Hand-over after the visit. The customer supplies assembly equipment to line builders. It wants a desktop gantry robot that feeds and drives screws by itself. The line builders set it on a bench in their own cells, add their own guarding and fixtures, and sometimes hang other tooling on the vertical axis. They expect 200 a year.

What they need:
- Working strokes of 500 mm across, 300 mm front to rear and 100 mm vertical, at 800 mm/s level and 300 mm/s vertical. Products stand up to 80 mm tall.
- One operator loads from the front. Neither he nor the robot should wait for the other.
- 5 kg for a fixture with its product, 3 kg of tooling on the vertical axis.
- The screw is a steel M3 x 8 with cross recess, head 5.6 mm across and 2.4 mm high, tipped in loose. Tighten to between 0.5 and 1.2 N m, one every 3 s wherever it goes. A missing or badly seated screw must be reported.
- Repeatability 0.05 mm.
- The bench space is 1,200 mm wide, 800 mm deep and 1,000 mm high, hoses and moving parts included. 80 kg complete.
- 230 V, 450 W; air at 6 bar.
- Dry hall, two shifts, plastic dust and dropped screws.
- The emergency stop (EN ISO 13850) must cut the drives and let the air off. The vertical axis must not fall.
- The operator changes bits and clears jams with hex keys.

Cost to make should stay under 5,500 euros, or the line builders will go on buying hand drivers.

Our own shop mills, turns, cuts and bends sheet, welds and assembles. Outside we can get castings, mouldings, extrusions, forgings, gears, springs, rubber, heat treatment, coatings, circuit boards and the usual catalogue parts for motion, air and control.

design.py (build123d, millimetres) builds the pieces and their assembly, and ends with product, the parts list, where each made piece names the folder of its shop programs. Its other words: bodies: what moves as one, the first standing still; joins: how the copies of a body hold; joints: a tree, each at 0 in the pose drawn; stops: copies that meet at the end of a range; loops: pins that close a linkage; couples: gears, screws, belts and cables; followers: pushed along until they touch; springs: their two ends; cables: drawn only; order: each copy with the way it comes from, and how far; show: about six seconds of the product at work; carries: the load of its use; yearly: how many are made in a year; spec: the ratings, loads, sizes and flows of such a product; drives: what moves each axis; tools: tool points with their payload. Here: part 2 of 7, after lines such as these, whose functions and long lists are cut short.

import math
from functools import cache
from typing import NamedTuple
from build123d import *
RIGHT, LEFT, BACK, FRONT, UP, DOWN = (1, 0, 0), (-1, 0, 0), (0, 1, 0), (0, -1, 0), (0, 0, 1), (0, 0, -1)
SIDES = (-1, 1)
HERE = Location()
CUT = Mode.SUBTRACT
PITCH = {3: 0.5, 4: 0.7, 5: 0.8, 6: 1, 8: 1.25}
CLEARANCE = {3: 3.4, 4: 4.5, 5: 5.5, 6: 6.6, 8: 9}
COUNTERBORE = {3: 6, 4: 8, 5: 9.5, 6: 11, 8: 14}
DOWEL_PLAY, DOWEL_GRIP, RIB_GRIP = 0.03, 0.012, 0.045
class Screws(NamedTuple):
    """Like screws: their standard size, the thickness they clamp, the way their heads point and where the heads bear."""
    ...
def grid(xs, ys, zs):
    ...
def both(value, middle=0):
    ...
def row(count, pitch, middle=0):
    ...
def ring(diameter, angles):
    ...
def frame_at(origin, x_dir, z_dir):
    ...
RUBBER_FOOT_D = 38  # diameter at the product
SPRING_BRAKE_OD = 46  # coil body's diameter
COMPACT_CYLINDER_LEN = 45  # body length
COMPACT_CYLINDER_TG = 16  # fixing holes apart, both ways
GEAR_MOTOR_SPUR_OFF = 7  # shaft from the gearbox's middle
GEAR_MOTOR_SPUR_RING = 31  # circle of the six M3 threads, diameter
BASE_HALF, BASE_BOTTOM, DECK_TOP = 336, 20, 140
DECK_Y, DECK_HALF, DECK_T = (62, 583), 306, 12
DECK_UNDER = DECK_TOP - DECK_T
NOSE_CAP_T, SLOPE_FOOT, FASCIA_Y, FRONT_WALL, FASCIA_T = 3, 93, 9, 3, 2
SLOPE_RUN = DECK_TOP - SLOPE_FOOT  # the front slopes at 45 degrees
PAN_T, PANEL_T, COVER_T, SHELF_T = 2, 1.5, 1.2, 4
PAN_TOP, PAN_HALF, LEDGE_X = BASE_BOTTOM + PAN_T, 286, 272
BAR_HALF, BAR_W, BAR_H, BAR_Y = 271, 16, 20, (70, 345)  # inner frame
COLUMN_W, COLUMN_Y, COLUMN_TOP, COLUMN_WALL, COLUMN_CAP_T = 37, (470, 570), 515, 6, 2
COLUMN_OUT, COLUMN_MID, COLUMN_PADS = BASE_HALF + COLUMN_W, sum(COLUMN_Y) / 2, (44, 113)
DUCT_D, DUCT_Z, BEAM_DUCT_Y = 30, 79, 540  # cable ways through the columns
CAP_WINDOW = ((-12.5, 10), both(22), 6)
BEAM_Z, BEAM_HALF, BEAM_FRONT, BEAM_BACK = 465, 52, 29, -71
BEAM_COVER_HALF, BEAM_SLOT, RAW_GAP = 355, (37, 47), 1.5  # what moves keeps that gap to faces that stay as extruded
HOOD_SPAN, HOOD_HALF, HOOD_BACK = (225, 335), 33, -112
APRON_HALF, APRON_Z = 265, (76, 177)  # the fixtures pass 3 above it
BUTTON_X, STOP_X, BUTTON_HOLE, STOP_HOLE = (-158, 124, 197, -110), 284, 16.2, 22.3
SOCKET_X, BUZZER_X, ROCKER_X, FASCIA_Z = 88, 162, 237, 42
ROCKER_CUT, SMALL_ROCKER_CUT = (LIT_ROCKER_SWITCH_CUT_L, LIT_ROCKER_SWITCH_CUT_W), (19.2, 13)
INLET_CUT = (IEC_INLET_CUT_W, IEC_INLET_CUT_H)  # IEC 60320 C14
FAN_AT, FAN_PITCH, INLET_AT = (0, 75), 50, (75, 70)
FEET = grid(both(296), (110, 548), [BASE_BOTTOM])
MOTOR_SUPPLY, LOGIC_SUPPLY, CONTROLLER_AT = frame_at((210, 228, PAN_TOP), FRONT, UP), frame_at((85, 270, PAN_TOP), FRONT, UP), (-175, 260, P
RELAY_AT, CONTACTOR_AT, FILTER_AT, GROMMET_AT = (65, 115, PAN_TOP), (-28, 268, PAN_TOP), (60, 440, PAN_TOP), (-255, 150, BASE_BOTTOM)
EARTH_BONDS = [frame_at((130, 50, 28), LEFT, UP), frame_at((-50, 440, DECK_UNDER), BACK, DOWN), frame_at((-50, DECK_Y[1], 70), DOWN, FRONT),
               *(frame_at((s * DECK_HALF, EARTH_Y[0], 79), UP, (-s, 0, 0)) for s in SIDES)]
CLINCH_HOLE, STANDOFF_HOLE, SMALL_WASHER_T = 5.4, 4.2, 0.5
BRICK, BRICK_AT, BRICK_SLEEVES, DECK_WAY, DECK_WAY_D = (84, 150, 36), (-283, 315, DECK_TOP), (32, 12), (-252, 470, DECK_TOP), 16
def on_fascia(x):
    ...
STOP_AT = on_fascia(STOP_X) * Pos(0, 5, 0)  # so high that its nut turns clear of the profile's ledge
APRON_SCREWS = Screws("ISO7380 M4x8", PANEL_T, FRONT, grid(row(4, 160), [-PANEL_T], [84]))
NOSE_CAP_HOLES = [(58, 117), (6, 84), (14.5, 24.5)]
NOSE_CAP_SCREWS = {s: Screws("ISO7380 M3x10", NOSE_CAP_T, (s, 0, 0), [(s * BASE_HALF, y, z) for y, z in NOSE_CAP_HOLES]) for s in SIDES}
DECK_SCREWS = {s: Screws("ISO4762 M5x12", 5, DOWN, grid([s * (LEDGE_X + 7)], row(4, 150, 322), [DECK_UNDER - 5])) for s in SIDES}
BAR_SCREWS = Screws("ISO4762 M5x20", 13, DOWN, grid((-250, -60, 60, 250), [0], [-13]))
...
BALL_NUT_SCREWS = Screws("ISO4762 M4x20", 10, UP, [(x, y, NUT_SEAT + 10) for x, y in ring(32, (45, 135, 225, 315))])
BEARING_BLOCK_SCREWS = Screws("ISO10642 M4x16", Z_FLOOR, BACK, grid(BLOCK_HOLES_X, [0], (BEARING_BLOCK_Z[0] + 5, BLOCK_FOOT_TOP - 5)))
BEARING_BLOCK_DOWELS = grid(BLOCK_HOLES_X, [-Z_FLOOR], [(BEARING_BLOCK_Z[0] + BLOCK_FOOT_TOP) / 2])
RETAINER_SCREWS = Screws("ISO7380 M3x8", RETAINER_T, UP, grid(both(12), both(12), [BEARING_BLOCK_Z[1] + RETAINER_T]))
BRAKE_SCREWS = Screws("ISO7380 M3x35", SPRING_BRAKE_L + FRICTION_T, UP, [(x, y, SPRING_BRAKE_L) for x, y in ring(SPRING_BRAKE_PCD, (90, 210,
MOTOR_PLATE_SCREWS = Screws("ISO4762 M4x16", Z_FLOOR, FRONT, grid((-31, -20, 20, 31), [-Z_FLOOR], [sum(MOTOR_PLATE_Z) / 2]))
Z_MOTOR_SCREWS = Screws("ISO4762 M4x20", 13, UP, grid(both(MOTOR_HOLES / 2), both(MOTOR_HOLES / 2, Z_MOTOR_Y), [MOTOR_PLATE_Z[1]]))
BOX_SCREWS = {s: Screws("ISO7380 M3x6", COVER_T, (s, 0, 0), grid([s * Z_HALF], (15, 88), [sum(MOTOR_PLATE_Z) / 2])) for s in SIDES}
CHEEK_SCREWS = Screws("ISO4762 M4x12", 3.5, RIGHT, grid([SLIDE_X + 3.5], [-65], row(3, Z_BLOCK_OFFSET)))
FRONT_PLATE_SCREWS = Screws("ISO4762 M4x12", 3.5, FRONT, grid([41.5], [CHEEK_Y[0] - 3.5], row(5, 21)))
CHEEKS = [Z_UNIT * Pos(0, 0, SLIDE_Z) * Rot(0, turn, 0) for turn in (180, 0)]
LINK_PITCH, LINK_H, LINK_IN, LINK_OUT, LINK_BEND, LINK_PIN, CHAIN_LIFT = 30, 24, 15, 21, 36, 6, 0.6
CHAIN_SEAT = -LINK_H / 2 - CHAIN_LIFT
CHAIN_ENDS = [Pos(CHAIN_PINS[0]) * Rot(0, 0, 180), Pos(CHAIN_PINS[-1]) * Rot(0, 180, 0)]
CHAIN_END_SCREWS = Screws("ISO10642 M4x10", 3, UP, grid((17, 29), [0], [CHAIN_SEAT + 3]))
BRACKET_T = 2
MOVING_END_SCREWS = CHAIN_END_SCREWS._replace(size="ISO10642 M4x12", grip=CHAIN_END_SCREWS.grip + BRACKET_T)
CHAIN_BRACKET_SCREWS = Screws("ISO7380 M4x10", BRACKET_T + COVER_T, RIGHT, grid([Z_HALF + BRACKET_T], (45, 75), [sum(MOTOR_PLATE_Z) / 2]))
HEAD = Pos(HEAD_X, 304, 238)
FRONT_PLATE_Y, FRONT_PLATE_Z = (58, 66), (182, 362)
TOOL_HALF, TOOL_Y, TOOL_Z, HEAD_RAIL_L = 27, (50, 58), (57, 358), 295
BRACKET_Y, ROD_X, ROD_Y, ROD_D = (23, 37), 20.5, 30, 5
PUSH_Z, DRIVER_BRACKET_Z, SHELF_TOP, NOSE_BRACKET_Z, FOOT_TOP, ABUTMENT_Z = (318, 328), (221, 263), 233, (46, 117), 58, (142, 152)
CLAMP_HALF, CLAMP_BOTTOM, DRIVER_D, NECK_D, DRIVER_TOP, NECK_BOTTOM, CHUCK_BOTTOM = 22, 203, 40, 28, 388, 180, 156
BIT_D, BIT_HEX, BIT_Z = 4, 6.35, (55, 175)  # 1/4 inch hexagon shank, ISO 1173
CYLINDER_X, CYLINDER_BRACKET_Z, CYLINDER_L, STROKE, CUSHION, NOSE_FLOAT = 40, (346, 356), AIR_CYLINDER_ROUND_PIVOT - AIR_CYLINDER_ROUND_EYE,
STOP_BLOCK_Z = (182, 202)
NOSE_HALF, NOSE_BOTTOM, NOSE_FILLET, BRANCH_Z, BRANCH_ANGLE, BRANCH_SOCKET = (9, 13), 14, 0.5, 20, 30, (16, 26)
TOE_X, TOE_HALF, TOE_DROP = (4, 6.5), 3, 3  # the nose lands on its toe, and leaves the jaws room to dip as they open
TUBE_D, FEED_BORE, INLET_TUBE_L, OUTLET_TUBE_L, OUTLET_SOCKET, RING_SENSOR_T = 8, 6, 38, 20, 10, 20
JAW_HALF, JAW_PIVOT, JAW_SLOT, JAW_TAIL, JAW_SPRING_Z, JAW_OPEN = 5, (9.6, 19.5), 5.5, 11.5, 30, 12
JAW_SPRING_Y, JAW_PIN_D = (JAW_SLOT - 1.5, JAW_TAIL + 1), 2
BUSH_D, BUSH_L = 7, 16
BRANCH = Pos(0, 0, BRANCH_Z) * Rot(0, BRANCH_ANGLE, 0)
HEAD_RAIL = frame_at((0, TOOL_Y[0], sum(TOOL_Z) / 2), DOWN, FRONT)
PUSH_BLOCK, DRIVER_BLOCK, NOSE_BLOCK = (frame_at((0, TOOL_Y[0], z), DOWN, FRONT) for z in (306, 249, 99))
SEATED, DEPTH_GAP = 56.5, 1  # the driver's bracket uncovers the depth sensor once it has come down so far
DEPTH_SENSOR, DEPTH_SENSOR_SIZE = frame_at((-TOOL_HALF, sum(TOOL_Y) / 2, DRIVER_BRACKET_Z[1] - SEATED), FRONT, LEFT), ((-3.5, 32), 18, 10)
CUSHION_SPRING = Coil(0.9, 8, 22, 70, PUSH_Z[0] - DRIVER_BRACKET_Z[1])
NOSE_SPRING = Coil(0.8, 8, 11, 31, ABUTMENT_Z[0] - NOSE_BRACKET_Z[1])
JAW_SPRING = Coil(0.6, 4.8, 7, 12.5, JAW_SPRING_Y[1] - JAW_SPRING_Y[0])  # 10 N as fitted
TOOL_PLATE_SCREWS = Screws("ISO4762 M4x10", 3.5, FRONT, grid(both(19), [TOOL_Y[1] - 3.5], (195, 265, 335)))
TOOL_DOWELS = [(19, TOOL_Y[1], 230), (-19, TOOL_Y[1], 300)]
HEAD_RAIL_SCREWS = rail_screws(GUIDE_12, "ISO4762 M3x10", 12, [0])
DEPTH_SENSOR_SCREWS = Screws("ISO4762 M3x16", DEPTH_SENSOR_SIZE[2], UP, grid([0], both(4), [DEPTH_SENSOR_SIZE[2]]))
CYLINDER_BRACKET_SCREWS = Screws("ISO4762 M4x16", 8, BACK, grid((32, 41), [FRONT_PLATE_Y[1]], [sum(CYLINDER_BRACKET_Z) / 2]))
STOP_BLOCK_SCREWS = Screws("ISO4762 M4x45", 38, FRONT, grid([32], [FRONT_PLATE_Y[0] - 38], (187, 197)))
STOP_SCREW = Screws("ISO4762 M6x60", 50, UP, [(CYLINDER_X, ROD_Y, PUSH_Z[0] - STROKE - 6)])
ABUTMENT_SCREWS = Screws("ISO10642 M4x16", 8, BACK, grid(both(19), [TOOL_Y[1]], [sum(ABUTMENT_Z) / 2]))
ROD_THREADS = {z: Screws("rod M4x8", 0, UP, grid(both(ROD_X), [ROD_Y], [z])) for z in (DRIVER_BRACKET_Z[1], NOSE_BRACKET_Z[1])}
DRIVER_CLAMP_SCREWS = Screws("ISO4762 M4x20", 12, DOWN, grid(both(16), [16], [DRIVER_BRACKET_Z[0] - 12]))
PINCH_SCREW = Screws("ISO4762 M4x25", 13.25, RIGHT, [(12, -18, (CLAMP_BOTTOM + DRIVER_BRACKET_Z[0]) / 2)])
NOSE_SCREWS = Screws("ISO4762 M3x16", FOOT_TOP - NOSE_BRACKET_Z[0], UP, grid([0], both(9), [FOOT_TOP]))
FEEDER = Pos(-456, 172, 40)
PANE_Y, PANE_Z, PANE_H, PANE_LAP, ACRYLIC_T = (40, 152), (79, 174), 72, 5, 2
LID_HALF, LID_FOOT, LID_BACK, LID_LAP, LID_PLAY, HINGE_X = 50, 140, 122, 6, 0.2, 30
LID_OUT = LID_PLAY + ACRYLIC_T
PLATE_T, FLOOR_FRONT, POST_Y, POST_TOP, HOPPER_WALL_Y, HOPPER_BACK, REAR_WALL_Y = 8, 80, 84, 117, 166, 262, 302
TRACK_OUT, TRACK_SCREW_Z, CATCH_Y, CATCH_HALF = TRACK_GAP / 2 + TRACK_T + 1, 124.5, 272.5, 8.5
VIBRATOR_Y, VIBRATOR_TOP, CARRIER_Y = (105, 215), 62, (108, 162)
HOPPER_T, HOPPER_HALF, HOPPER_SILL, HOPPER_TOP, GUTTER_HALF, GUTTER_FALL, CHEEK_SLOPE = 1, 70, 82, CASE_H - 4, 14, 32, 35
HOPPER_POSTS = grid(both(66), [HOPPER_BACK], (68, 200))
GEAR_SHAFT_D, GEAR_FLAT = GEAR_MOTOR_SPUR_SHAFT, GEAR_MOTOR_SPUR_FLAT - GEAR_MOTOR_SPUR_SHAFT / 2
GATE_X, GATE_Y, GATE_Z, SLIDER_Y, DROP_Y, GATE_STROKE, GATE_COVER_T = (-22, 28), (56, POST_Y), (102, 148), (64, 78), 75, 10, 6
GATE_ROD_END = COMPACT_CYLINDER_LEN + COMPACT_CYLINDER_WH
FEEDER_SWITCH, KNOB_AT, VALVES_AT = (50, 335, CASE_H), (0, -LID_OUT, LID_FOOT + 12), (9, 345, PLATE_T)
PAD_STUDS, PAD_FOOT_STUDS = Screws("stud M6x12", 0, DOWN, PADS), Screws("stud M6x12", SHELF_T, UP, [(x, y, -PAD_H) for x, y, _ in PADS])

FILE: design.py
CARRIER_SCREWS = Screws("ISO4762 M4x16", PLATE_T, UP, grid(both(13), (118, 152), [VIBRATOR_TOP + PLATE_T]))
TRACK_SCREWS = Screws("ISO4762 M3x14", 2 * TRACK_OUT - 1, RIGHT, grid([TRACK_OUT], (116, 154), [TRACK_SCREW_Z]))
CATCH_SCREWS = Screws("ISO4762 M3x14", 2 * TRACK_OUT, RIGHT, grid([TRACK_OUT], both(4), [TRACK_SCREW_Z]))
GEAR_MOTOR_SCREWS = Screws("ISO4762 M3x8", 5.5, UP, [(x, y - GEAR_MOTOR_SPUR_OFF, 5.5) for x, y in ring(GEAR_MOTOR_SPUR_RING, (30, 150, 270))])
HUB_SCREW = Screws("ISO4026 M3x6", 0, BACK, [(0, GEAR_FLAT + 6, 17)])
HOPPER_SCREWS = {s: Screws("ISO7380 M3x8", HOPPER_T, (s, 0, 0), grid([s * (HOPPER_HALF + HOPPER_T)], [HOPPER_WALL_Y + PLATE_T / 2], (204, 220))) for s in SIDES}
HOPPER_POST_SCREWS = Screws("ISO7380 M3x6", HOPPER_T, FRONT, [(x, y - HOPPER_T, z) for x, y, z in HOPPER_POSTS])
WALL_POST_SCREWS = Screws("ISO7380 M3x12", PLATE_T, BACK, [(x, REAR_WALL_Y + PLATE_T, z) for x, _, z in HOPPER_POSTS])
GATE_SCREWS = Screws("ISO4762 M4x16", PLATE_T, BACK, grid((-14, 21), [POST_Y + PLATE_T], [110]))
GATE_COVER_SCREWS = Screws("ISO4762 M3x10", GATE_COVER_T, UP, grid((-16, 22), (60, 81), [GATE_Z[1] + GATE_COVER_T]))
GATE_CYLINDER_SCREWS = Screws("ISO4762 M3x50", COMPACT_CYLINDER_LEN, DOWN, grid([COMPACT_CYLINDER_TG / 2], both(COMPACT_CYLINDER_TG / 2), [0]))
SLIDER_STUD = Screws("ISO4026 M3x12", 7, DOWN, [(0, 0, GATE_ROD_END - 7)])
VALVE_SCREWS = Screws("ISO4762 M4x25", 18, UP, grid(both(42), [0], [18]))
REGULATOR_SCREWS = Screws("ISO4762 M4x10", 3, UP, grid(both(20), [0], [3]))
HINGE_CASE_SCREWS = Screws("ISO7380 M3x10", 4 + PANEL_T, UP, grid(both(6), [9], [1.5 - LID_OUT]))
HINGE_LID_SCREWS = Screws("ISO7380 M3x5", ACRYLIC_T, DOWN, grid(both(6), [-14], [-2.5 - ACRYLIC_T]))
KNOB_SCREW = Screws("ISO7380 M3x6", ACRYLIC_T, BACK, [(0, -LID_PLAY, KNOB_AT[2])])


# ---- Features. Each adds to, or cuts from, the part that is being built.
def block(x, y, z, mode=Mode.ADD):
    with Locations([(sum(x) / 2, sum(y) / 2, sum(z) / 2)]):
        Box(*(abs(b - a) for a, b in (x, y, z)), mode=mode)


def rounds(d, places, span, mode=Mode.ADD):
    """A cylinder on the z axis of each place, between the two heights of span."""
    with Locations([place * Pos(0, 0, sum(span) / 2) for place in places]):
        Cylinder(d / 2, abs(span[1] - span[0]), mode=mode)


def along(way, points):
    return [Location(Plane(p, z_dir=way)) for p in points]


def bore(d, points, way, depth, lead=0):
    """Holes from the points, with a lead-in chamfer at the mouth."""
    rounds(d, along(way, points), (0, depth), CUT)
    if lead:
        with Locations([place * Pos(0, 0, lead / 2) for place in along(way, points)]):
            Cone(d / 2 + lead, d / 2, lead, mode=CUT)


def drill_points(d, places, depth):
    with Locations([place * Pos(0, 0, depth + 0.15 * d) for place in places]):
        Cone(d / 2, 0, 0.3 * d, mode=CUT)


def outline(points):
    """A sketch through corners (a, b), or (a, b, radius) where they are rounded."""
    with BuildSketch() as sketch:
        with BuildLine():
            Polyline([p[:2] for p in points], close=True)
        make_face()
        for a, b, radius in (p for p in points if len(p) > 2 and p[2]):
            fillet(sketch.vertices().sort_by_distance((a, b, 0))[0], radius)
    return sketch.sketch


def oblong(a, b, r=0):
    return [(a[0], b[0], r), (a[1], b[0], r), (a[1], b[1], r), (a[0], b[1], r)]


def symmetric(half):
    """An outline from its half on the positive side of the first coordinate."""
    return [*half, *((-p[0], *p[1:]) for p in reversed(half))]


def prism(axis, span, points, mode=Mode.ADD):
    """An outline in (y, z), (x, z) or (x, y), extruded along X, Y or Z over span."""
    plane, way = {"X": (Plane.YZ, RIGHT), "Y": (Plane.XZ, BACK), "Z": (Plane.XY, UP)}[axis]
    extrude(Pos(Vector(way) * min(span)) * (plane * outline(points)), abs(span[1] - span[0]), dir=way, mode=mode)


def slots(length, width, places, span):
    """Round-ended slots along the x axis of each place; length is between the centres."""
    with BuildSketch() as sketch:
        SlotCenterToCenter(length, width)
    extrude([(place * Pos(0, 0, span[0]) * sketch.sketch).face() for place in places], span[1] - span[0], mode=CUT)


def turned(points, mode=Mode.ADD):
    """An outline in (radius, z), revolved about Z."""
    revolve(Plane.XZ * outline(points), Axis.Z, mode=mode)


def hexagon(flats, span, mode=Mode.ADD):
    prism("Z", span, ring(flats / math.cos(math.pi / 6), range(0, 360, 60)), mode)


def folded(axis, span, path, t):
    """A bent strip. path follows one face, the metal lies to its left; a third number is a corner's inside radius, else t."""
    corners = [Vector(*p[:2]) for p in path]
    ways = [(b - a).normalized() for a, b in zip(corners, corners[1:])]
    near, far = [], []
    for p, corner, a, b in zip(path, corners, [ways[0], *ways], [*ways, ways[-1]]):
        inside, turn = p[2] if len(p) > 2 else t, a.cross(b).Z
        radii = (0, 0) if abs(turn) < 1e-9 else (inside + t, inside) if turn > 0 else (inside, inside + t)
        across = corner + Vector(-a.Y - b.Y, a.X + b.X) * (t / (1 + a.dot(b)))
        near.append((corner.X, corner.Y, radii[0]))
        far.append((across.X, across.Y, radii[1]))
    prism(axis, span, near + far[::-1])


def seats_of(screws, frames, within):
    return [seat for frame in frames or [within] for seat in screws.seats(within.inverse() * frame)]


def clear(screws, *frames, sink=0, within=HERE):
    """Clearance holes for screws that stand in frames, in a part that stands within its own; sink counterbores them."""
    seats = seats_of(screws, frames, within)
    rounds(CLEARANCE[screws.d], seats, (-screws.grip, 0), CUT)
    if sink:
        rounds(COUNTERBORE[screws.d], seats, (0, sink), CUT)
    if screws.size.startswith("ISO10642"):
        depth = 0.62 * screws.d
        with Locations([seat * Pos(0, 0, -depth / 2) for seat in seats]):
            Cone(screws.d / 2, screws.d / 2 + depth, depth, mode=CUT)


def tap(screws, *frames, through=0, within=HERE):
    """Tapped holes for screws: through a wall of that thickness, or blind with room for the tap."""
    mouths = [seat * Pos(0, 0, -screws.grip) for seat in seats_of(screws, frames, within)]
    pitch = PITCH[screws.d]
    depth = through or math.ceil(2 * (screws.length - screws.grip + 1.6 * pitch)) / 2
    rounds(screws.d, mouths, (-depth, 0), CUT)
    if not through:
        rounds(screws.d - pitch, mouths, (-depth - 2 * pitch, 0), CUT)


# ---- Base
FRONT_FACE = [(FASCIA_Y, BASE_BOTTOM), (FASCIA_Y, 66), (0, 74, 2), (0, SLOPE_FOOT, 4), (SLOPE_RUN, DECK_TOP, 4), (DECK_Y[0], DECK_TOP)]
SLOPE_SHIFT = FRONT_WALL * math.tan(math.pi / 8)
FRONT_SECTION = [*FRONT_FACE, (DECK_Y[0], 112), (54, 112, 1), (54, DECK_TOP - FRONT_WALL, 2), (SLOPE_RUN + SLOPE_SHIFT, DECK_TOP - FRONT_WALL),
                 (FRONT_WALL, SLOPE_FOOT - SLOPE_SHIFT), (FRONT_WALL, 88), (10, 88, 2), (10, 80, 2), (FRONT_WALL, 80), (FRONT_WALL, 75.4),
                 (FASCIA_Y + FASCIA_T, 68.3), (FASCIA_Y + FASCIA_T, 28.5), (18.5, 28.5, 2), (18.5, 23, 1), (43, 23, 1), (43, 28, 1),
                 (DECK_Y[0], 28), (DECK_Y[0], PAN_TOP), (46, PAN_TOP), (46, BASE_BOTTOM)]


def make_front_profile():
    with BuildPart() as part:
        prism("X", both(BASE_HALF - NOSE_CAP_T), FRONT_SECTION)
        rounds(BUTTON_HOLE, [on_fascia(x) for x in (*BUTTON_X, SOCKET_X, BUZZER_X)], (-FRONT_WALL, 0), CUT)
        rounds(STOP_HOLE, [STOP_AT], (-FRONT_WALL, 0), CUT)
        prism("Y", (FASCIA_Y, FASCIA_Y + FRONT_WALL), oblong(both(ROCKER_CUT[0] / 2, ROCKER_X), both(ROCKER_CUT[1] / 2, FASCIA_Z), 0.4), CUT)
        for s in SIDES:
            tap(NOSE_CAP_SCREWS[s])
        tap(FRONT_SCREWS, BARS[0], through=8)
        tap(PAN_FRONT_SCREWS, through=6)
        tap(APRON_SCREWS, through=10)
        tap(EARTH_SCREW, EARTH_BONDS[0], through=6)
    return part.part


def make_nose_cap():
    with BuildPart() as part:
        prism("X", (0, NOSE_CAP_T), [*FRONT_FACE, (DECK_Y[0], BASE_BOTTOM)])
        bore(CLEARANCE[3], [(0, y, z) for y, z in NOSE_CAP_HOLES], RIGHT, NOSE_CAP_T)
    return part.part


def make_apron():
    top = APRON_Z[1] - PANEL_T
    with BuildPart() as part:  # it closes the gap where the fixtures run out over the front
        folded("X", both(APRON_HALF), [(0, APRON_Z[0]), (0, top), (DECK_Y[0], top)], PANEL_T)
        clear(APRON_SCREWS)
    return part.part


def side_section(s):
    """The side extrusion: three trim grooves, a T-slot on top, ledges for deck, feet and bottom panel, pads for the column's bolts."""
    x, inner, slot = BASE_HALF, DECK_HALF, (BASE_HALF + DECK_HALF) / 2
    grooves = [p for z in (32, 54, 131) for p in ((x, z - 1.5), (x - 1, z - 1), (x - 1, z + 1), (x, z + 1.5))]
    tee = [(slot + a, DECK_TOP - b) for a, b in symmetric([(3, 0), (3, 2), (6, 2), (6, 6)])]
    outer = [(PAN_HALF, BASE_BOTTOM), (x, BASE_BOTTOM), *grooves, (x, DECK_TOP, 2), *tee, (inner, DECK_TOP), (inner, DECK_UNDER), (LEDGE_X, DECK_UNDER),
             (LEDGE_X, DECK_UNDER - 5), (inner, DECK_UNDER - 5, 3), (inner, PAN_TOP + 8, 2), (LEDGE_X, PAN_TOP + 8), (LEDGE_X, PAN_TOP), (PAN_HALF, PAN_TOP)]
    pads = [p for z in COLUMN_PADS for p in ((x - 4, z - 7, 1), (x - 12, z - 7, 1), (x - 12, z + 7, 1), (x - 4, z + 7, 1))]
    void = [(inner + 4, BASE_BOTTOM + 7, 2), (x - 4, BASE_BOTTOM + 7, 2), *pads, (x - 4, 130, 2), (inner + 4, 130, 2)]
    return [[(s * p[0], *p[1:]) for p in loop] for loop in (outer, void)]


def side_profile(s):
    outer, void = side_section(s)
    with BuildPart() as part:
        prism("Y", DECK_Y, outer)
        prism("Y", DECK_Y, void, CUT)
        clear(DECK_SCREWS[s])
        tap(PAN_SCREWS[s], through=8)
        tap(FOOT_SCREWS[s], through=10)
        tap(COLUMN_BOLTS[s], through=12)
        bore(6 - DOWEL_GRIP, COLUMN_DOWELS[s], (-s, 0, 0), 12, lead=0.3)
        tap(EARTH_SCREW, EARTH_BONDS[3 + SIDES.index(s)], through=4)
        tap(REAR_SCREWS[s])
        bore(DUCT_D, [(s * BASE_HALF, COLUMN_MID, DUCT_Z)], (-s, 0, 0), BASE_HALF - DECK_HALF)
        if s < 0:
            tap(SHELF_SCREWS, through=7)
    return part.part


def make_left_side_profile():
    return side_profile(-1)


def make_right_side_profile():
    return side_profile(1)


def drive_seat(k, screws, rails, within):
    """The holes that belt axis k needs in the deck or the beam."""
    local = within.inverse()
    rounds(MOTOR_PILOT + 0.1, [local * MOTORS[k]], (0, WEB_T + 2), CUT)
    with Locations(local * MOTORS[k] * Pos(0, 0, 0.25)):
        Cone(MOTOR_PILOT / 2 + 0.55, MOTOR_PILOT / 2 + 0.05, 0.5, mode=CUT)
    tap(FORK_LOCK, IDLERS[k], through=WEB_T - GROOVE_DEPTH, within=within)
    tap(screws, rails, within=within)
    tap(MOTOR_SCREWS, MOTORS[k], within=within)
    tap(SENSOR_SCREWS, SENSORS[k], within=within)


def make_deck():
    with BuildPart() as part:
        block(both(DECK_HALF - 0.2), DECK_Y, (DECK_UNDER, DECK_TOP))
        for k, s in enumerate(SIDES):
            groove = (TABLE_MID + Y_ENDS[0] + 10, TABLE_MID + Y_DRIVE.motor)
            prism("Z", (DECK_TOP - GROOVE_DEPTH, DECK_TOP), oblong(both(GROOVE_HALF, s * TABLE_X), groove, 6.5), CUT)
            drive_seat(k, Y_RAIL_SCREWS, Y_RAILS[k], HERE)
            tap(DECK_SCREWS[s])
        bore(4 - DOWEL_GRIP, RAIL_PINS, DOWN, RAIL_PIN_DEPTH + 1)
        rounds(SENSOR_WAY_D, SENSOR_WAYS[:2], (-DECK_T, 0), CUT)  # the home sensors' leads
        bore(DECK_WAY_D, [DECK_WAY], DOWN, DECK_T, lead=0.5)  # the screwdriver's leads
        tap(END_BLOCK_SCREWS, *END_BLOCKS)
        tap(BAR_SCREWS, *BARS)
        tap(EARTH_SCREW, EARTH_BONDS[1])
    return part.part


def make_cross_bar():
    with BuildPart() as part:
        block(both(BAR_HALF), both(BAR_W / 2), (-BAR_H, 0))
        clear(BAR_SCREWS, sink=BAR_H)
        clear(FRONT_SCREWS)
    return part.part


def make_bottom_panel():
    with BuildPart() as part:
        prism("Z", (BASE_BOTTOM, PAN_TOP), oblong(both(PAN_HALF - 0.5), (46.5, DECK_Y[1] - 0.5), 2))
        bore(RUBBER_FOOT_D + 4, FEET, UP, PAN_T)  # the panel comes off between the feet
        slots(50, 5, [Pos(-160, y, 0) for y in row(6, 12, 125)], (BASE_BOTTOM, PAN_TOP))  # air inlet
        for screws in (*PAN_SCREWS.values(), PAN_FRONT_SCREWS):
            clear(screws)
        clear(MOTOR_SUPPLY_SCREWS, MOTOR_SUPPLY)
        clear(LOGIC_SUPPLY_SCREWS, LOGIC_SUPPLY)
        rounds(CLINCH_HOLE, PAN_NUTS, (-PAN_T, 0), CUT)
        rounds(STANDOFF_HOLE, PAN_STANDOFFS, (0, PAN_T), CUT)
        bore(25, [GROMMET_AT], UP, PAN_T)
    return part.part


def make_rear_panel():
    span = (DECK_Y[1], DECK_Y[1] + PANEL_T)
    with BuildPart() as part:
        prism("Y", span, oblong(both(BASE_HALF), (BASE_BOTTOM, DECK_TOP), 2))
        for z, length in zip(row(7, 7.5, FAN_AT[1]), (26, 42, 50, 52, 50, 42, 26)):  # finger guard of the fan
            slots(length, 5, [frame_at((FAN_AT[0], span[0], z), RIGHT, BACK)], (0, PANEL_T))
        prism("Y", span, oblong(both(INLET_CUT[0] / 2, INLET_AT[0]), both(INLET_CUT[1] / 2, INLET_AT[1]), 2), CUT)
        rounds(CLINCH_HOLE, REAR_NUTS, (-PANEL_T, 0), CUT)
        clear(INLET_SCREWS, INLET)
        for screws in (*REAR_SCREWS.values(), FAN_SCREWS):
            clear(screws)
    return part.part


def make_feeder_shelf():
    with BuildPart() as part:
        prism("Z", (BASE_BOTTOM - SHELF_T, BASE_BOTTOM), [(-530, 302, 6), (-DECK_HALF, 302, 3), (-DECK_HALF, 520, 3), (-340, 520, 6), (-340, 538, 6), (-530, 538, 6)])
        prism("Z", (BASE_BOTTOM - SHELF_T, BASE_BOTTOM), oblong((-495, -400), (360, 480), 12), CUT)
        clear(SHELF_SCREWS)
        clear(PAD_FOOT_STUDS, FEEDER)
    return part.part


# ---- Bridge
def column_section(s):
    def grooves(x, depth):
        return [p for y in both(40, COLUMN_MID) for p in ((x, y - 1.5), (x + depth, y - 1), (x + depth, y + 1), (x, y + 1.5))]

    outer = [(BASE_HALF, COLUMN_Y[0]), (COLUMN_OUT, COLUMN_Y[0], 3), *grooves(COLUMN_OUT, -0.8), (COLUMN_OUT, COLUMN_Y[1], 3), (BASE_HALF, COLUMN_Y[1]),
             *reversed(grooves(BASE_HALF, 0.8))]
    void = oblong((BASE_HALF + COLUMN_WALL, COLUMN_OUT - 3.5), (COLUMN_Y[0] + 7, COLUMN_Y[1] - 7), 0.8)
    return [[(s * p[0], *p[1:]) for p in loop] for loop in (outer, void)]


def column(s):
    outer, void = column_section(s)
    with BuildPart() as part:
        prism("Z", (BASE_BOTTOM, COLUMN_TOP), outer)
        prism("Z", (BASE_BOTTOM, COLUMN_TOP), void, CUT)
        clear(COLUMN_BOLTS[s], sink=COLUMN_W)  # the heads pass through the outer wall
        clear(BEAM_BOLTS[s], sink=COLUMN_W)
        bore(4 + DOWEL_PLAY, BEAM_DOWELS[s], (s, 0, 0), COLUMN_WALL)
        bore(6 + DOWEL_PLAY, COLUMN_DOWELS[s], (s, 0, 0), COLUMN_WALL, lead=0.3)
        bore(DUCT_D, [(s * BASE_HALF, COLUMN_MID, DUCT_Z), (s * BASE_HALF, BEAM_DUCT_Y, BEAM_Z)], (s, 0, 0), COLUMN_WALL)
        tap(BEAM_COVER_SCREWS[s], through=7)
        tap(COLUMN_CAP_SCREWS, COLUMN_CAPS[s])
        if s > 0:
            clear(X_TENSION, IDLERS[2])
            rounds(COUNTERBORE[6], X_TENSION.seats(IDLERS[2]), (0, COLUMN_W), CUT)
            rounds(SENSOR_WAY_D, SENSOR_WAYS[2:], (-COLUMN_WALL, 0), CUT)  # the home sensor's lead
            slots(FLAG_WAY_CENTRES, FLAG_WAY_W, [COLUMN_FLAG_WAY], (0, FLAG_WAY_DEPTH))  # the flag's way, inside the beam
    return part.part


def make_left_column():
    return column(-1)


def make_right_column():
    return column(1)


def column_cap(window):
    with BuildPart() as part:
        prism("Z", (0, COLUMN_CAP_T), oblong(both(COLUMN_W / 2), both(COLUMN_Y[1] - COLUMN_MID), 3))
        clear(COLUMN_CAP_SCREWS)
        if window:
            prism("Z", (0, COLUMN_CAP_T), oblong(*CAP_WINDOW), CUT)
    return part.part


def make_left_column_cap():
    return column_cap(window=True)


def make_right_column_cap():
    return column_cap(window=False)


def beam_section(stock=0):
    """The beam's extrusion; stock stands on the rail seats until they are milled. One rail lies against a shoulder."""
    wall, lip, shoulder = BEAM_HALF - 3, BEAM_SLOT[1], RAIL_OFFSET - GUIDE_15.rail_w / 2
    edge = [(lip - 0.5, stock), (lip - 0.5, 1), (wall, 1), (wall, BEAM_FRONT - 2), (lip, BEAM_FRONT - 2), (lip, BEAM_FRONT), (BEAM_HALF, BEAM_FRONT, 1)]
    chord = [(BEAM_HALF, BEAM_BACK, 1), (34, BEAM_BACK), (34, -WEB_T, 3)]
    top_groove = [(BEAM_HALF, -58), (BEAM_HALF - 3, -58), (BEAM_HALF - 3, -64), (BEAM_HALF, -64)]
    lower = [(BEAM_GROOVE_HALF, -GROOVE_DEPTH), (BEAM_GROOVE_HALF, 2), (shoulder + stock, 2), (shoulder + stock, stock), *edge, *chord]
    upper = [(BEAM_GROOVE_HALF, -GROOVE_DEPTH), (BEAM_GROOVE_HALF, stock), *edge, *top_groove, *chord]
    return [[*lower, *((-p[0], *p[1:]) for p in reversed(upper))], *(oblong((s * 37.5, s * 47.5), (-44, -26), 3) for s in SIDES)]


def make_beam():
    outer, *voids = beam_section()
    with BuildPart() as part:
        prism("X", both(BASE_HALF), outer)
        for void in voids:
            prism("X", both(BASE_HALF), void, CUT)
        drive_seat(2, X_RAIL_SCREWS, X_AXIS, X_AXIS)
        rounds(7, CLAMP_SCREWS.seats(X_AXIS.inverse() * CARRIAGES[2]), (0, BEAM_HALF), CUT)  # a key reaches the belt's clamp from below
        for s in SIDES:
            tap(BEAM_BOLTS[s], HERE, within=X_AXIS)
            dowels = [X_AXIS.inverse() * place for place in along((-s, 0, 0), BEAM_DOWELS[s])]
            rounds(4 - DOWEL_GRIP, dowels, (0, 9), CUT)
            drill_points(4 - DOWEL_GRIP, dowels, 9)
        tap(BACK_COVER_SCREWS)
        tap(HOOD_SCREWS)
        tap(CHAIN_END_SCREWS, CHAIN_ENDS[0], within=X_AXIS)
    return part.part


BEAM_COVER_SECTION = symmetric([(BEAM_SLOT[0], BEAM_FRONT), (BEAM_SLOT[0], BEAM_FRONT + 2.5, 1), (22, BEAM_FRONT + 4, 40)])


def make_beam_cover():
    with BuildPart() as part:
        prism("X", both(BEAM_COVER_HALF), BEAM_COVER_SECTION)
        for s in SIDES:
            clear(BEAM_COVER_SCREWS[s], HERE, within=X_AXIS)
    return part.part


def make_beam_back_cover():
    with BuildPart() as part:
        prism("Z", (BEAM_BACK - COVER_T, BEAM_BACK), oblong((1 - BASE_HALF, HOOD_SPAN[0] + 1), both(BEAM_HALF - 1), 2))
        clear(BACK_COVER_SCREWS)
    return part.part


def make_motor_hood():
    foot, corner = BEAM_BACK - COVER_T, 2 * COVER_T
    with BuildPart() as part:
        folded("X", (HOOD_SPAN[0] + corner, HOOD_SPAN[1] - corner),
               [(1 - BEAM_HALF, foot), (-HOOD_HALF, foot), (-HOOD_HALF, HOOD_BACK), (HOOD_HALF, HOOD_BACK), (HOOD_HALF, foot), (BEAM_HALF - 1, foot)], COVER_T)
        folded("Y", both(HOOD_HALF - corner), [(HOOD_SPAN[0], foot - 1), (HOOD_SPAN[0], HOOD_BACK), (HOOD_SPAN[1], HOOD_BACK), (HOOD_SPAN[1], foot - 1)], COVER_T)
        clear(HOOD_SCREWS)
    return part.part


# ---- Belt axes
def make_idler_fork():
    with BuildPart() as part:
        prism("Z", both(FORK_HALF), oblong(FORK_X, both(GROOVE_HALF - 0.2), 2))
        block((-13, FORK_X[1]), both(GROOVE_HALF), both(IDLER_HALF + SHIM_T), CUT)
        bore(5 - DOWEL_GRIP, [(0, 0, FORK_HALF)], DOWN, 2 * FORK_HALF, lead=0.3)
        rounds(FORK_HOLE, FORK_LOCK.seats(), (-FORK_LOCK.grip, 0), CUT)  # oversize: the fork slides to tension the belt
        tap(Y_TENSION, through=17)
    return part.part


SPACER_PROFILE = oblong((2.6, 3.5), (0, 2 * (IDLER_HALF - 5)))


def make_idler_spacer():
    with BuildPart() as part:
        turned(SPACER_PROFILE)
    return part.part

def make_belt_anchor():
    groove = (ANCHOR_BOTTOM - TOOTH_GROOVE, BELT_SEAT[1])
    with BuildPart() as part:
        block(both(ANCHOR_HALF), (-5, BELT_BACK), (ANCHOR_BOTTOM, CHANNEL_TOP))
        block(both(ANCHOR_HALF), (BELT_LAND, BELT_BACK), BELT_SEAT, CUT)
        slots(groove[1] - groove[0], TOOTH_GROOVE, [frame_at((x, ANCHOR_ROOT, sum(groove) / 2), UP, BACK) for x in ANCHOR_TEETH], (0, BELT_BACK - ANCHOR_ROOT))
        tap(CLAMP_SCREWS)
        tap(ANCHOR_SCREWS)
    return part.part


def make_belt_clamp():
    with BuildPart() as part:
        prism("Y", (BELT_BACK, BELT_BACK + CLAMP_T), oblong(both(ANCHOR_HALF), (ANCHOR_BOTTOM, CHANNEL_TOP - 0.2), 1.5))
        clear(CLAMP_SCREWS)
    return part.part


def make_home_flag():
    with BuildPart() as part:
        folded("Z", (-10, 4.5), [(-SENSOR_AHEAD, -0.5), (0, -0.5), (0, 16)], 1)
        clear(FLAG_SCREWS)
    return part.part


def stop_post_profile(height):
    hole, neck, body = CLEARANCE[4] / 2, BUFFER_BORE / 2 - 0.02, BUFFER_D / 2
    return [(hole, 0), (BUFFER_BORE / 2 - 0.2, 0), (neck, 0.6), (neck, POST_NECK), (body, POST_NECK), (body, height), (hole, height)]


def make_stop_post(height):
    with BuildPart() as part:
        turned(stop_post_profile(height))
    return part.part


def carriage_holes():
    block(both(CARRIAGE_HALF), both(CHANNEL_HALF), (GUIDE_15.height, CHANNEL_TOP), CUT)  # passes over pulley and fork
    prism("Z", (CHANNEL_TOP, CARRIAGE_TOP), oblong(both(FORK_NOTCH, -CARRIAGE_HALF), both(CHANNEL_HALF), 8.5), CUT)  # clears the fork's screws
    clear(BLOCK_15_SCREWS, *BLOCKS, sink=3.5)
    clear(ANCHOR_SCREWS)
    tap(FLAG_SCREWS, BELT_FLAG)
    for stud in BUMPER_STUDS:
        tap(stud)


def make_y_saddle():
    with BuildPart() as part:
        prism("X", both(CARRIAGE_HALF), symmetric([(LEG_Y[0], GUIDE_15.height), (LEG_Y[0], WING_Z[0]), (WING_HALF, WING_Z[0]), (WING_HALF, WING_Z[1]),
                                                   (LEG_Y[1], WING_Z[1]), (LEG_Y[1], CARRIAGE_TOP)]))
        carriage_holes()
        tap(TABLE_SCREWS, through=WING_Z[1] - WING_Z[0])
        bore(4 - DOWEL_GRIP, TABLE_DOWELS, DOWN, WING_Z[1] - WING_Z[0], lead=0.3)
    return part.part


def make_table():
    with BuildPart() as part:
        block(both(CARRIAGE_HALF), both(WING_HALF), (WING_Z[1], TABLE_Z[1]))
        block(both(CARRIAGE_HALF), both(TABLE_INSIDE), (WING_Z[1], TABLE_Z[0]), CUT)
        clear(TABLE_SCREWS, sink=8)
        bore(4 + DOWEL_PLAY, TABLE_DOWELS, UP, 8, lead=0.3)
        tap(FIXTURE_SCREWS, through=TABLE_Z[1] - TABLE_Z[0])
        bore(6 - DOWEL_GRIP, FIXTURE_DOWELS, DOWN, TABLE_Z[1] - TABLE_Z[0], lead=0.3)
    return part.part


def make_fixture():
    x, y, top = FIXTURE[0] / 2, FIXTURE[1] / 2, TABLE_Z[1] + FIXTURE[2]
    waist_x, waist_y = WAIST[0] / 2, y - WAIST[1]
    with BuildPart() as part:
        prism("Z", (TABLE_Z[1], top), symmetric([(waist_x, -waist_y, 7), (waist_x, -y, 4), (x, -y, 7), (x, y, 7), (waist_x, y, 4), (waist_x, waist_y, 7)]))
        for middle in row(4, NEST_PITCH):
            prism("Z", (top - NEST[2], top), oblong(both(NEST[0] / 2, middle), both(NEST[1] / 2), 4.5), CUT)
        clear(FIXTURE_SCREWS, sink=FIXTURE[2])
        bore(6 + DOWEL_PLAY, FIXTURE_DOWELS, UP, 8, lead=0.5)
        bore(5, [(a, b, top) for a, b, _ in FIXTURE_PINS], DOWN, top - FIXTURE_PINS[0][2], lead=0.3)  # for grooved pins, ISO 8745
    return part.part


def make_y_end_block():
    with BuildPart() as part:
        block((0, END_BLOCK[0]), both(END_BLOCK[1]), (0, END_BLOCK[2]))
        clear(END_BLOCK_SCREWS, sink=8)
        slots(2 * FLAG_WAY_DEPTH - FLAG_WAY_W, FLAG_WAY_W, [Pos(END_BLOCK[0], -RAIL_OFFSET, 0)], FLAG_WAY_Z)  # the flag's way
        clear(Y_TENSION, IDLERS[0], sink=6, within=END_BLOCKS[0])
        tap(Y_COVER_SCREWS)
    return part.part


def make_y_cover():
    ends, corner = (Y_ENDS[0] - COVER_T, Y_ENDS[1] + COVER_T), 2 * COVER_T
    with BuildPart() as part:
        folded("X", (ends[0] + corner, ends[1] - corner), symmetric([(Y_COVER_HALF, Y_SKIRT), (Y_COVER_HALF, Y_COVER_TOP)]), COVER_T)
        folded("Y", both(Y_COVER_HALF - corner), [(ends[1], 1), (ends[1], Y_COVER_TOP), (ends[0], Y_COVER_TOP), (ends[0], 1)], COVER_T)
        clear(Y_COVER_SCREWS, *END_BLOCKS[:2], within=Y_AXES[0])
    return part.part


def make_x_carriage():
    with BuildPart() as part:
        block(both(CARRIAGE_HALF), both(BEAM_HALF - 3 - RAW_GAP), (GUIDE_15.height, CARRIAGE_TOP))
        for s in SIDES:  # the arms reach through the slots above and below the cover
            block(both(ARM_HALF), (s * ARM_Y[0], s * ARM_Y[1]), (CARRIAGE_TOP, ARM_TOP))
        carriage_holes()
        tap(Z_BODY_SCREWS, Z_UNIT, within=CARRIAGES[2])
        bore(3 - DOWEL_GRIP, grid([0], both(ARM_MID), [ARM_TOP]), DOWN, 8, lead=0.3)
    return part.part


# ---- Z unit
def z_body_section(stock=0):
    """A channel with screw ports in its walls; a ridge on the inner side of each rail is its shoulder."""
    inside, ridge, seat = Z_HALF - Z_WALL, Z_RAIL_X - GUIDE_12.rail_w / 2 + stock, -Z_FLOOR - stock
    return symmetric([(Z_HALF, 0, 1), (Z_HALF, -42), (Z_HALF - 0.8, -42.5), (Z_HALF - 0.8, -43.5), (Z_HALF, -44), (Z_HALF, -Z_DEPTH), (inside, -Z_DEPTH), (inside, -54),
                      (38.6, -54, 1), (38.6, -46, 1), (inside, -46), (inside, -Z_FLOOR), *([(28, -Z_FLOOR), (28, seat)] if stock else []), (ridge, seat),
                      (ridge, -Z_FLOOR - 1.5), (13.5, -Z_FLOOR - 1.5), (13.5, -Z_FLOOR)])


def make_z_body():
    with BuildPart() as part:
        prism("Z", Z_SPAN, z_body_section())
        block(both(Z_RAIL_X), (-Z_FLOOR - 2, -Z_FLOOR), (SLIDE_Z + Z_RAIL_L / 2, Z_SPAN[1]), CUT)  # seat of bearing block and sensor
        prism("Y", (-Z_FLOOR, 0), oblong(both(13), (162, Z_TOP), 3.5), CUT)  # the belt's way
        bore(Z_LEAD_WAY_D, Z_LEAD_WAYS, FRONT, Z_FLOOR)  # the leads of sensor and brake
        rounds(CLEARANCE[5], ANCHOR_SCREWS.seats(Z_UNIT.inverse() * CARRIAGES[2]), (0, ARM_TOP - CARRIAGE_TOP + Z_FLOOR), CUT)  # a key reaches the X belt's anchor
        clear(Z_BODY_SCREWS, sink=4.5)
        bore(3 + DOWEL_PLAY, Z_BODY_DOWELS, FRONT, Z_FLOOR, lead=0.3)
        tap(Z_RAIL_SCREWS, Z_RAILS, through=Z_FLOOR, within=Z_UNIT)
        tap(SENSOR_SCREWS, SENSORS[3], through=Z_FLOOR, within=Z_UNIT)
        clear(BEARING_BLOCK_SCREWS)
        bore(4 + DOWEL_PLAY, BEARING_BLOCK_DOWELS, BACK, Z_FLOOR)
        clear(MOTOR_PLATE_SCREWS)
        tap(TOP_CAP_SCREWS)
        tap(BOTTOM_CAP_SCREWS)
    return part.part


Z_CAP_OUTLINE = symmetric([(Z_HALF, 0, 1), (Z_HALF, -Z_DEPTH), (35.5, -Z_DEPTH, 3.2), (35.5, Z_COVER_Y[0] + COVER_T, 2)])


def make_z_top_cap():
    with BuildPart() as part:
        prism("Z", (Z_SPAN[1], Z_TOP), Z_CAP_OUTLINE)
        prism("Z", (Z_SPAN[1], Z_TOP - 4), oblong(both(14), (SCREW_Y - 14, 20), 10), CUT)  # room for pulley and belt
        tap(POST_SCREWS[1], STOP_POSTS[1], within=Z_UNIT)
        clear(TOP_CAP_SCREWS, sink=4)
        tap(Z_COVER_SCREWS[Z_TOP])
    return part.part


def make_z_bottom_cap():
    with BuildPart() as part:
        prism("Z", (Z_BOTTOM, Z_SPAN[0]), Z_CAP_OUTLINE)
        bore(19, [(0, SCREW_Y, Z_SPAN[0])], DOWN, 6, lead=0.5)  # seat of the 626, H7
        bore(15, [(0, SCREW_Y, Z_SPAN[0])], DOWN, Z_CAP_T)
        tap(BRAKE_SCREWS, BALL_SCREW * BRAKE_SEAT, through=Z_CAP_T, within=Z_UNIT)
        tap(POST_SCREWS[0], STOP_POSTS[0], through=Z_CAP_T, within=Z_UNIT)
        clear(BOTTOM_CAP_SCREWS, sink=4)
        tap(Z_COVER_SCREWS[Z_BOTTOM])
    return part.part


def make_brake_friction_plate():
    with BuildPart() as part:  # the steel face that the brake's disc rubs on
        turned(oblong((7.5, SPRING_BRAKE_OD / 2 + 1), (-FRICTION_T, 0)))
        clear(BRAKE_SCREWS)
    return part.part


def make_z_cover():
    with BuildPart() as part:
        folded("Z", (Z_BOTTOM, Z_TOP), symmetric([(-Z_COVER_HALF, Z_COVER_Y[1]), (-Z_COVER_HALF, Z_COVER_Y[0])]), COVER_T)
        for screws in Z_COVER_SCREWS.values():
            clear(screws)
    return part.part


def make_z_carriage():
    span, floor = both(SLIDE_HALF, SLIDE_Z), SLIDE_Y[1] - SLIDE_BASE
    with BuildPart() as part:
        block(both(SLIDE_X), SLIDE_Y, span)
        prism("Y", (SLIDE_Y[0], floor), oblong(both(24), (span[0] - 20, NUT_SEAT - BRIDGE_T), 8.5), CUT)
        prism("Z", (NUT_SEAT, span[1]), oblong(both(24), (SLIDE_Y[0] - 20, floor), 6.5), CUT)
        bore(NUT_D + 0.05, [(0, SCREW_Y, NUT_SEAT)], DOWN, BRIDGE_T, lead=0.5)
        tap(BALL_NUT_SCREWS, BALL_SCREW, through=BRIDGE_T, within=Z_UNIT)
        clear(BLOCK_12_SCREWS, *Z_BLOCKS, sink=44, within=Z_UNIT)
        tap(CHEEK_SCREWS, *CHEEKS, within=Z_UNIT)
        tap(FLAG_SCREWS, FLAGS[3], within=Z_UNIT)
    return part.part


def make_z_cheek():
    with BuildPart() as part:
        prism("X", (SLIDE_X, Z_HALF), [(CHEEK_Y[0], -CHEEK_HALF), (CHEEK_Y[1], -CHEEK_HALF, 6), (CHEEK_Y[1], CHEEK_HALF, 6), (CHEEK_Y[0], CHEEK_HALF)])
        clear(CHEEK_SCREWS, sink=4.5)
        tap(FRONT_PLATE_SCREWS)
    return part.part


def make_bearing_block():
    top = BEARING_BLOCK_Z[1] - BEARING_NIP  # the retainer bears on the outer rings
    with BuildPart() as part:
        prism("Z", (BEARING_BLOCK_Z[0], top), [(-21, -Z_FLOOR), (BLOCK_FOOT_X[1], -Z_FLOOR), (BLOCK_FOOT_X[1], -31, 6.5), (19, -31, 2), (19, -66, 3), (-21, -66, 3)])
        block(BLOCK_FOOT_X, (-Z_FLOOR - BLOCK_FOOT_T, -Z_FLOOR), (top, BLOCK_FOOT_TOP))  # the tall foot takes the thrust's moment
        bore(22, [(0, SCREW_Y, top)], DOWN, top - SCREW_THREAD[1], lead=0.5)  # seat of two 7900, H7
        bore(18, [(0, SCREW_Y, BEARING_BLOCK_Z[1])], DOWN, BEARING_BLOCK_Z[1] - BEARING_BLOCK_Z[0])
        tap(RETAINER_SCREWS, Pos(0, SCREW_Y, 0))
        tap(BEARING_BLOCK_SCREWS)
        bore(4 - DOWEL_GRIP, BEARING_BLOCK_DOWELS, FRONT, 8, lead=0.3)
        drill_points(4 - DOWEL_GRIP, along(FRONT, BEARING_BLOCK_DOWELS), 8)
    return part.part


def make_bearing_retainer():
    with BuildPart() as part:
        prism("Z", (BEARING_BLOCK_Z[1], BEARING_BLOCK_Z[1] + RETAINER_T), oblong(both(18), both(15), 4))
        bore(18, [(0, 0, BEARING_BLOCK_Z[1])], UP, RETAINER_T)
        clear(RETAINER_SCREWS)
    return part.part


def make_z_motor_plate():
    with BuildPart() as part:
        block(both(Z_HALF - COVER_T), (0, BOX_DEPTH - 3), MOTOR_PLATE_Z)
        slots(3, MOTOR_PILOT + 0.1, [Pos(0, Z_MOTOR_Y, 0) * Rot(0, 0, 90)], MOTOR_PLATE_Z)  # the motor slides to tension the belt
        slots(3, CLEARANCE[4], [Pos(x, y, 0) * Rot(0, 0, 90) for x, y, _ in Z_MOTOR_SCREWS.points], MOTOR_PLATE_Z)
        prism("Z", MOTOR_PLATE_Z, oblong(both(31), (66, 91), 6.5), CUT)  # cable way
        tap(MOTOR_PLATE_SCREWS)
        for screws in (*BOX_SCREWS.values(), CHAIN_BRACKET_SCREWS):
            tap(screws)
    return part.part


def make_z_motor_box():
    corner = 2 * COVER_T
    with BuildPart() as part:
        folded("Y", (0.3, BOX_DEPTH - corner), symmetric([(Z_HALF, BOX_BOTTOM), (Z_HALF, Z_TOP)]), COVER_T)
        folded("X", both(Z_HALF - corner), [(BOX_DEPTH, BOX_BOTTOM), (BOX_DEPTH, Z_TOP), (0.3, Z_TOP)], COVER_T)
        prism("Z", (Z_TOP - COVER_T, Z_TOP), oblong(*BOX_WINDOW), CUT)  # cable way
        for screws in (*BOX_SCREWS.values(), CHAIN_BRACKET_SCREWS):
            clear(screws)
    return part.part


def make_chain_bracket():
    end = (Z_UNIT.inverse() * CHAIN_ENDS[1] * Pos(0, 0, CHAIN_SEAT)).position
    with BuildPart() as part:
        folded("Y", both(LINK_OUT + 1, end.Y), [(end.X, end.Z + BRACKET_T), (Z_HALF, end.Z + BRACKET_T), (Z_HALF, MOTOR_PLATE_Z[0] - 3)], BRACKET_T)
        clear(CHAIN_BRACKET_SCREWS)
        clear(MOVING_END_SCREWS, CHAIN_ENDS[1], within=Z_UNIT)
    return part.part


# ---- Head
def make_front_plate():
    with BuildPart() as part:
        prism("Y", FRONT_PLATE_Y, oblong(both(Z_HALF + 1), FRONT_PLATE_Z, 2))
        clear(FRONT_PLATE_SCREWS, *CHEEKS, sink=4.5, within=HEAD)
        tap(TOOL_PLATE_SCREWS, through=8)
        tap(STOP_BLOCK_SCREWS, through=8)
        clear(CYLINDER_BRACKET_SCREWS)
        bore(5 - DOWEL_GRIP, TOOL_DOWELS, BACK, 8, lead=0.3)
        bore(CLEARANCE[5], grid(both(35), [FRONT_PLATE_Y[0]], (299, 320, 341)), BACK, 8)  # spare holes for other tooling
    return part.part


def make_tool_plate():
    with BuildPart() as part:
        prism("Y", TOOL_Y, oblong(both(TOOL_HALF), TOOL_Z, 2))
        clear(TOOL_PLATE_SCREWS, sink=4.5)
        bore(5 + DOWEL_PLAY, TOOL_DOWELS, FRONT, 8, lead=0.3)
        tap(HEAD_RAIL_SCREWS, HEAD_RAIL, through=8)
        clear(ABUTMENT_SCREWS)
        tap(DEPTH_SENSOR_SCREWS, DEPTH_SENSOR)
    return part.part


def make_cylinder_bracket():
    with BuildPart() as part:
        prism("Z", CYLINDER_BRACKET_Z, [(TOOL_HALF + 0.5, FRONT_PLATE_Y[0]), (TOOL_HALF + 0.5, 17, 4), (53, 17, 4), (53, FRONT_PLATE_Y[0])])
        bore(16.2, [(CYLINDER_X, ROD_Y, CYLINDER_BRACKET_Z[1])], DOWN, 10, lead=0.5)  # ISO 6432 nose, M16 x 1.5
        tap(CYLINDER_BRACKET_SCREWS)
    return part.part


def make_stop_block():
    with BuildPart() as part:
        block((TOOL_HALF + 1, Z_HALF + 1), (FRONT_PLATE_Y[0] - STOP_BLOCK_SCREWS.grip, FRONT_PLATE_Y[0]), STOP_BLOCK_Z)
        clear(STOP_BLOCK_SCREWS)
        tap(STOP_SCREW, through=STOP_BLOCK_Z[1] - STOP_BLOCK_Z[0])
    return part.part


def make_push_bar():
    stem = DRIVER_BRACKET_Z[1] + CUSHION  # the stem ends the cushion's travel
    with BuildPart() as part:
        prism("Y", BRACKET_Y, [(-14.5, stem), (14.5, stem), (14.5, PUSH_Z[0], 2), (CYLINDER_X + 8, PUSH_Z[0]), (CYLINDER_X + 8, PUSH_Z[1]), (-TOOL_HALF, PUSH_Z[1]),
                               (-TOOL_HALF, PUSH_Z[0]), (-14.5, PUSH_Z[0], 2)])
        clear(BLOCK_12_SCREWS, PUSH_BLOCK, sink=9)
        bore(ROD_D + 0.3, grid(both(ROD_X), [ROD_Y], [PUSH_Z[1]]), DOWN, 10)
        bore(6, [(CYLINDER_X, ROD_Y, PUSH_Z[1])], DOWN, 10)  # M6 for the piston rod
    return part.part


def make_driver_bracket():
    half = TOOL_HALF - DEPTH_GAP
    with BuildPart() as part:
        prism("Z", (DRIVER_BRACKET_Z[0], SHELF_TOP), symmetric([(half, BRACKET_Y[1]), (half, -24, 8)]))
        block(both(half), BRACKET_Y, DRIVER_BRACKET_Z)
        bore(NECK_D + 0.2, [(0, 0, SHELF_TOP)], DOWN, SHELF_TOP - DRIVER_BRACKET_Z[0], lead=0.5)
        clear(BLOCK_12_SCREWS, DRIVER_BLOCK, sink=9)
        tap(ROD_THREADS[DRIVER_BRACKET_Z[1]])
        tap(DRIVER_CLAMP_SCREWS, through=SHELF_TOP - DRIVER_BRACKET_Z[0])
    return part.part


def make_driver_clamp():
    span = (CLAMP_BOTTOM, DRIVER_BRACKET_Z[0])
    with BuildPart() as part:
        prism("Z", span, oblong(both(CLAMP_HALF), (-CLAMP_HALF - 3, CLAMP_HALF), 2))
        bore(NECK_D, [(0, 0, span[1])], DOWN, span[1] - span[0], lead=0.5)
        clear(DRIVER_CLAMP_SCREWS, sink=6)
        clear(PINCH_SCREW, sink=10)
        tap(PINCH_SCREW)
        block(both(1.25), (-CLAMP_HALF - 3, 0), span, CUT)
    return part.part


def make_spring_abutment():
    with BuildPart() as part:
        block(both(TOOL_HALF), (BRACKET_Y[0], TOOL_Y[0]), ABUTMENT_Z)
        prism("Z", ABUTMENT_Z, oblong(both(9), (TOOL_Y[0] - 11, TOOL_Y[1]), 3.5), CUT)  # straddles the rail
        bore(ROD_D + 0.3, grid(both(ROD_X), [ROD_Y], [ABUTMENT_Z[1]]), DOWN, ABUTMENT_Z[1] - ABUTMENT_Z[0])
        tap(ABUTMENT_SCREWS)
    return part.part


def make_nose_bracket():
    with BuildPart() as part:
        prism("Y", BRACKET_Y, symmetric([(25, NOSE_BRACKET_Z[0]), (25, NOSE_BRACKET_Z[1]), (7, NOSE_BRACKET_Z[1], 6.5), (7, ABUTMENT_Z[0] - NOSE_FLOAT)]))  # the stem ends the float's travel
        prism("Z", (NOSE_BRACKET_Z[0], FOOT_TOP), symmetric([(25, BRACKET_Y[0]), (NOSE_HALF[0], 8, 8.5), (NOSE_HALF[0], -14, 4)]))
        bore(BUSH_D, [(0, 0, NOSE_BRACKET_Z[0])], UP, FOOT_TOP - NOSE_BRACKET_Z[0], lead=0.3)
        clear(NOSE_SCREWS)
        clear(LONG_BLOCK_SCREWS, NOSE_BLOCK, sink=9)
        tap(ROD_THREADS[NOSE_BRACKET_Z[1]])
    return part.part


def sleeve(outer, inner, length):
    with BuildPart() as part:
        turned(oblong((inner / 2, outer / 2), (0, length)))
    return part.part


def spring(coil):
    return sleeve(coil.outer, coil.outer - 2 * coil.wire, coil.fitted)


def make_cushion_spring():
    return spring(CUSHION_SPRING)


def make_nose_spring():
    return spring(NOSE_SPRING)


def make_jaw_spring():
    return spring(JAW_SPRING)


BUSH_R = BUSH_D / 2 + 0.015  # pressed into the bracket; its end is the nose's pilot
BUSH_PROFILE = [(BIT_D / 2 + 0.05, 0), (BUSH_R - 0.4, 0), (BUSH_R, 0.8), (BUSH_R, BUSH_L), (BIT_D / 2 + 0.05, BUSH_L)]


def make_bit_bush():
    with BuildPart() as part:
        turned(BUSH_PROFILE)
    return part.part


def make_nose():
    top, slope = NOSE_BRACKET_Z[0], math.tan(math.radians(BRANCH_ANGLE))
    lip = (BRANCH * Pos(6, 0, BRANCH_SOCKET[1])).position
    toe = [(NOSE_HALF[0] - 1, NOSE_BOTTOM, 2.2), *((x, -TOE_DROP) for x in TOE_X)]
    with BuildPart() as part:
        prism("Y", both(NOSE_HALF[1]), [(-NOSE_HALF[0], NOSE_BOTTOM), *toe, (lip.X, lip.Z), (lip.X - (top - lip.Z) / slope, top), (-NOSE_HALF[0], top)])
        for s in SIDES:
            prism("X", both(lip.X), oblong((s * TOE_HALF, s * (NOSE_HALF[1] + 1)), (-TOE_DROP - 1, NOSE_BOTTOM), NOSE_FILLET), CUT)
            prism("Z", (NOSE_BOTTOM, top), oblong((NOSE_HALF[0], lip.X + 1), (s * 6, s * (NOSE_HALF[1] + 1)), NOSE_FILLET), CUT)
            with BuildPart(mode=CUT) as slot:
                prism("Y", (s * JAW_SLOT, s * (NOSE_HALF[1] + 1)), oblong(both(JAW_HALF + 0.15), (0, 37), 2.2))
                fillet(slot.edges().filter_by(Plane.XZ), NOSE_FILLET)
            bore(JAW_SPRING.outer + 0.4, [(0, s * JAW_SLOT, JAW_SPRING_Z)], (0, -s, 0), JAW_SLOT - JAW_SPRING_Y[0])
            bore(JAW_PIN_D + DOWEL_PLAY, [(-NOSE_HALF[0], s * JAW_PIVOT[0], JAW_PIVOT[1])], RIGHT, 2 * NOSE_HALF[0])
        bore(BUSH_D + 0.15, [(0, 0, top)], DOWN, 4.5)
        bore(BIT_D + 0.3, [(0, 0, top)], DOWN, top - NOSE_BOTTOM)
        bore(FEED_BORE + 0.2, [(0, 0, NOSE_BOTTOM)], UP, 12)
        rounds(FEED_BORE, [BRANCH], (0, BRANCH_SOCKET[1]), CUT)
        rounds(TUBE_D + 0.1, [BRANCH], BRANCH_SOCKET, CUT)
        tap(NOSE_SCREWS)
    return part.part


JAW_THROAT, JAW_MOUTH, JAW_SEAT, JAW_CONE, JAW_TAPER, JAW_PART = 3.2, FEED_BORE + 0.2, 9, 20, 9, 0.05  # the head of an M3 screw rests in the cone
CUP_PROFILE = [(JAW_THROAT / 2, 0), (JAW_THROAT / 2, JAW_SEAT - (JAW_MOUTH - JAW_THROAT) / 2 / math.tan(math.radians(JAW_CONE))), (JAW_MOUTH / 2, JAW_SEAT), (JAW_MOUTH / 2, NOSE_BOTTOM)]
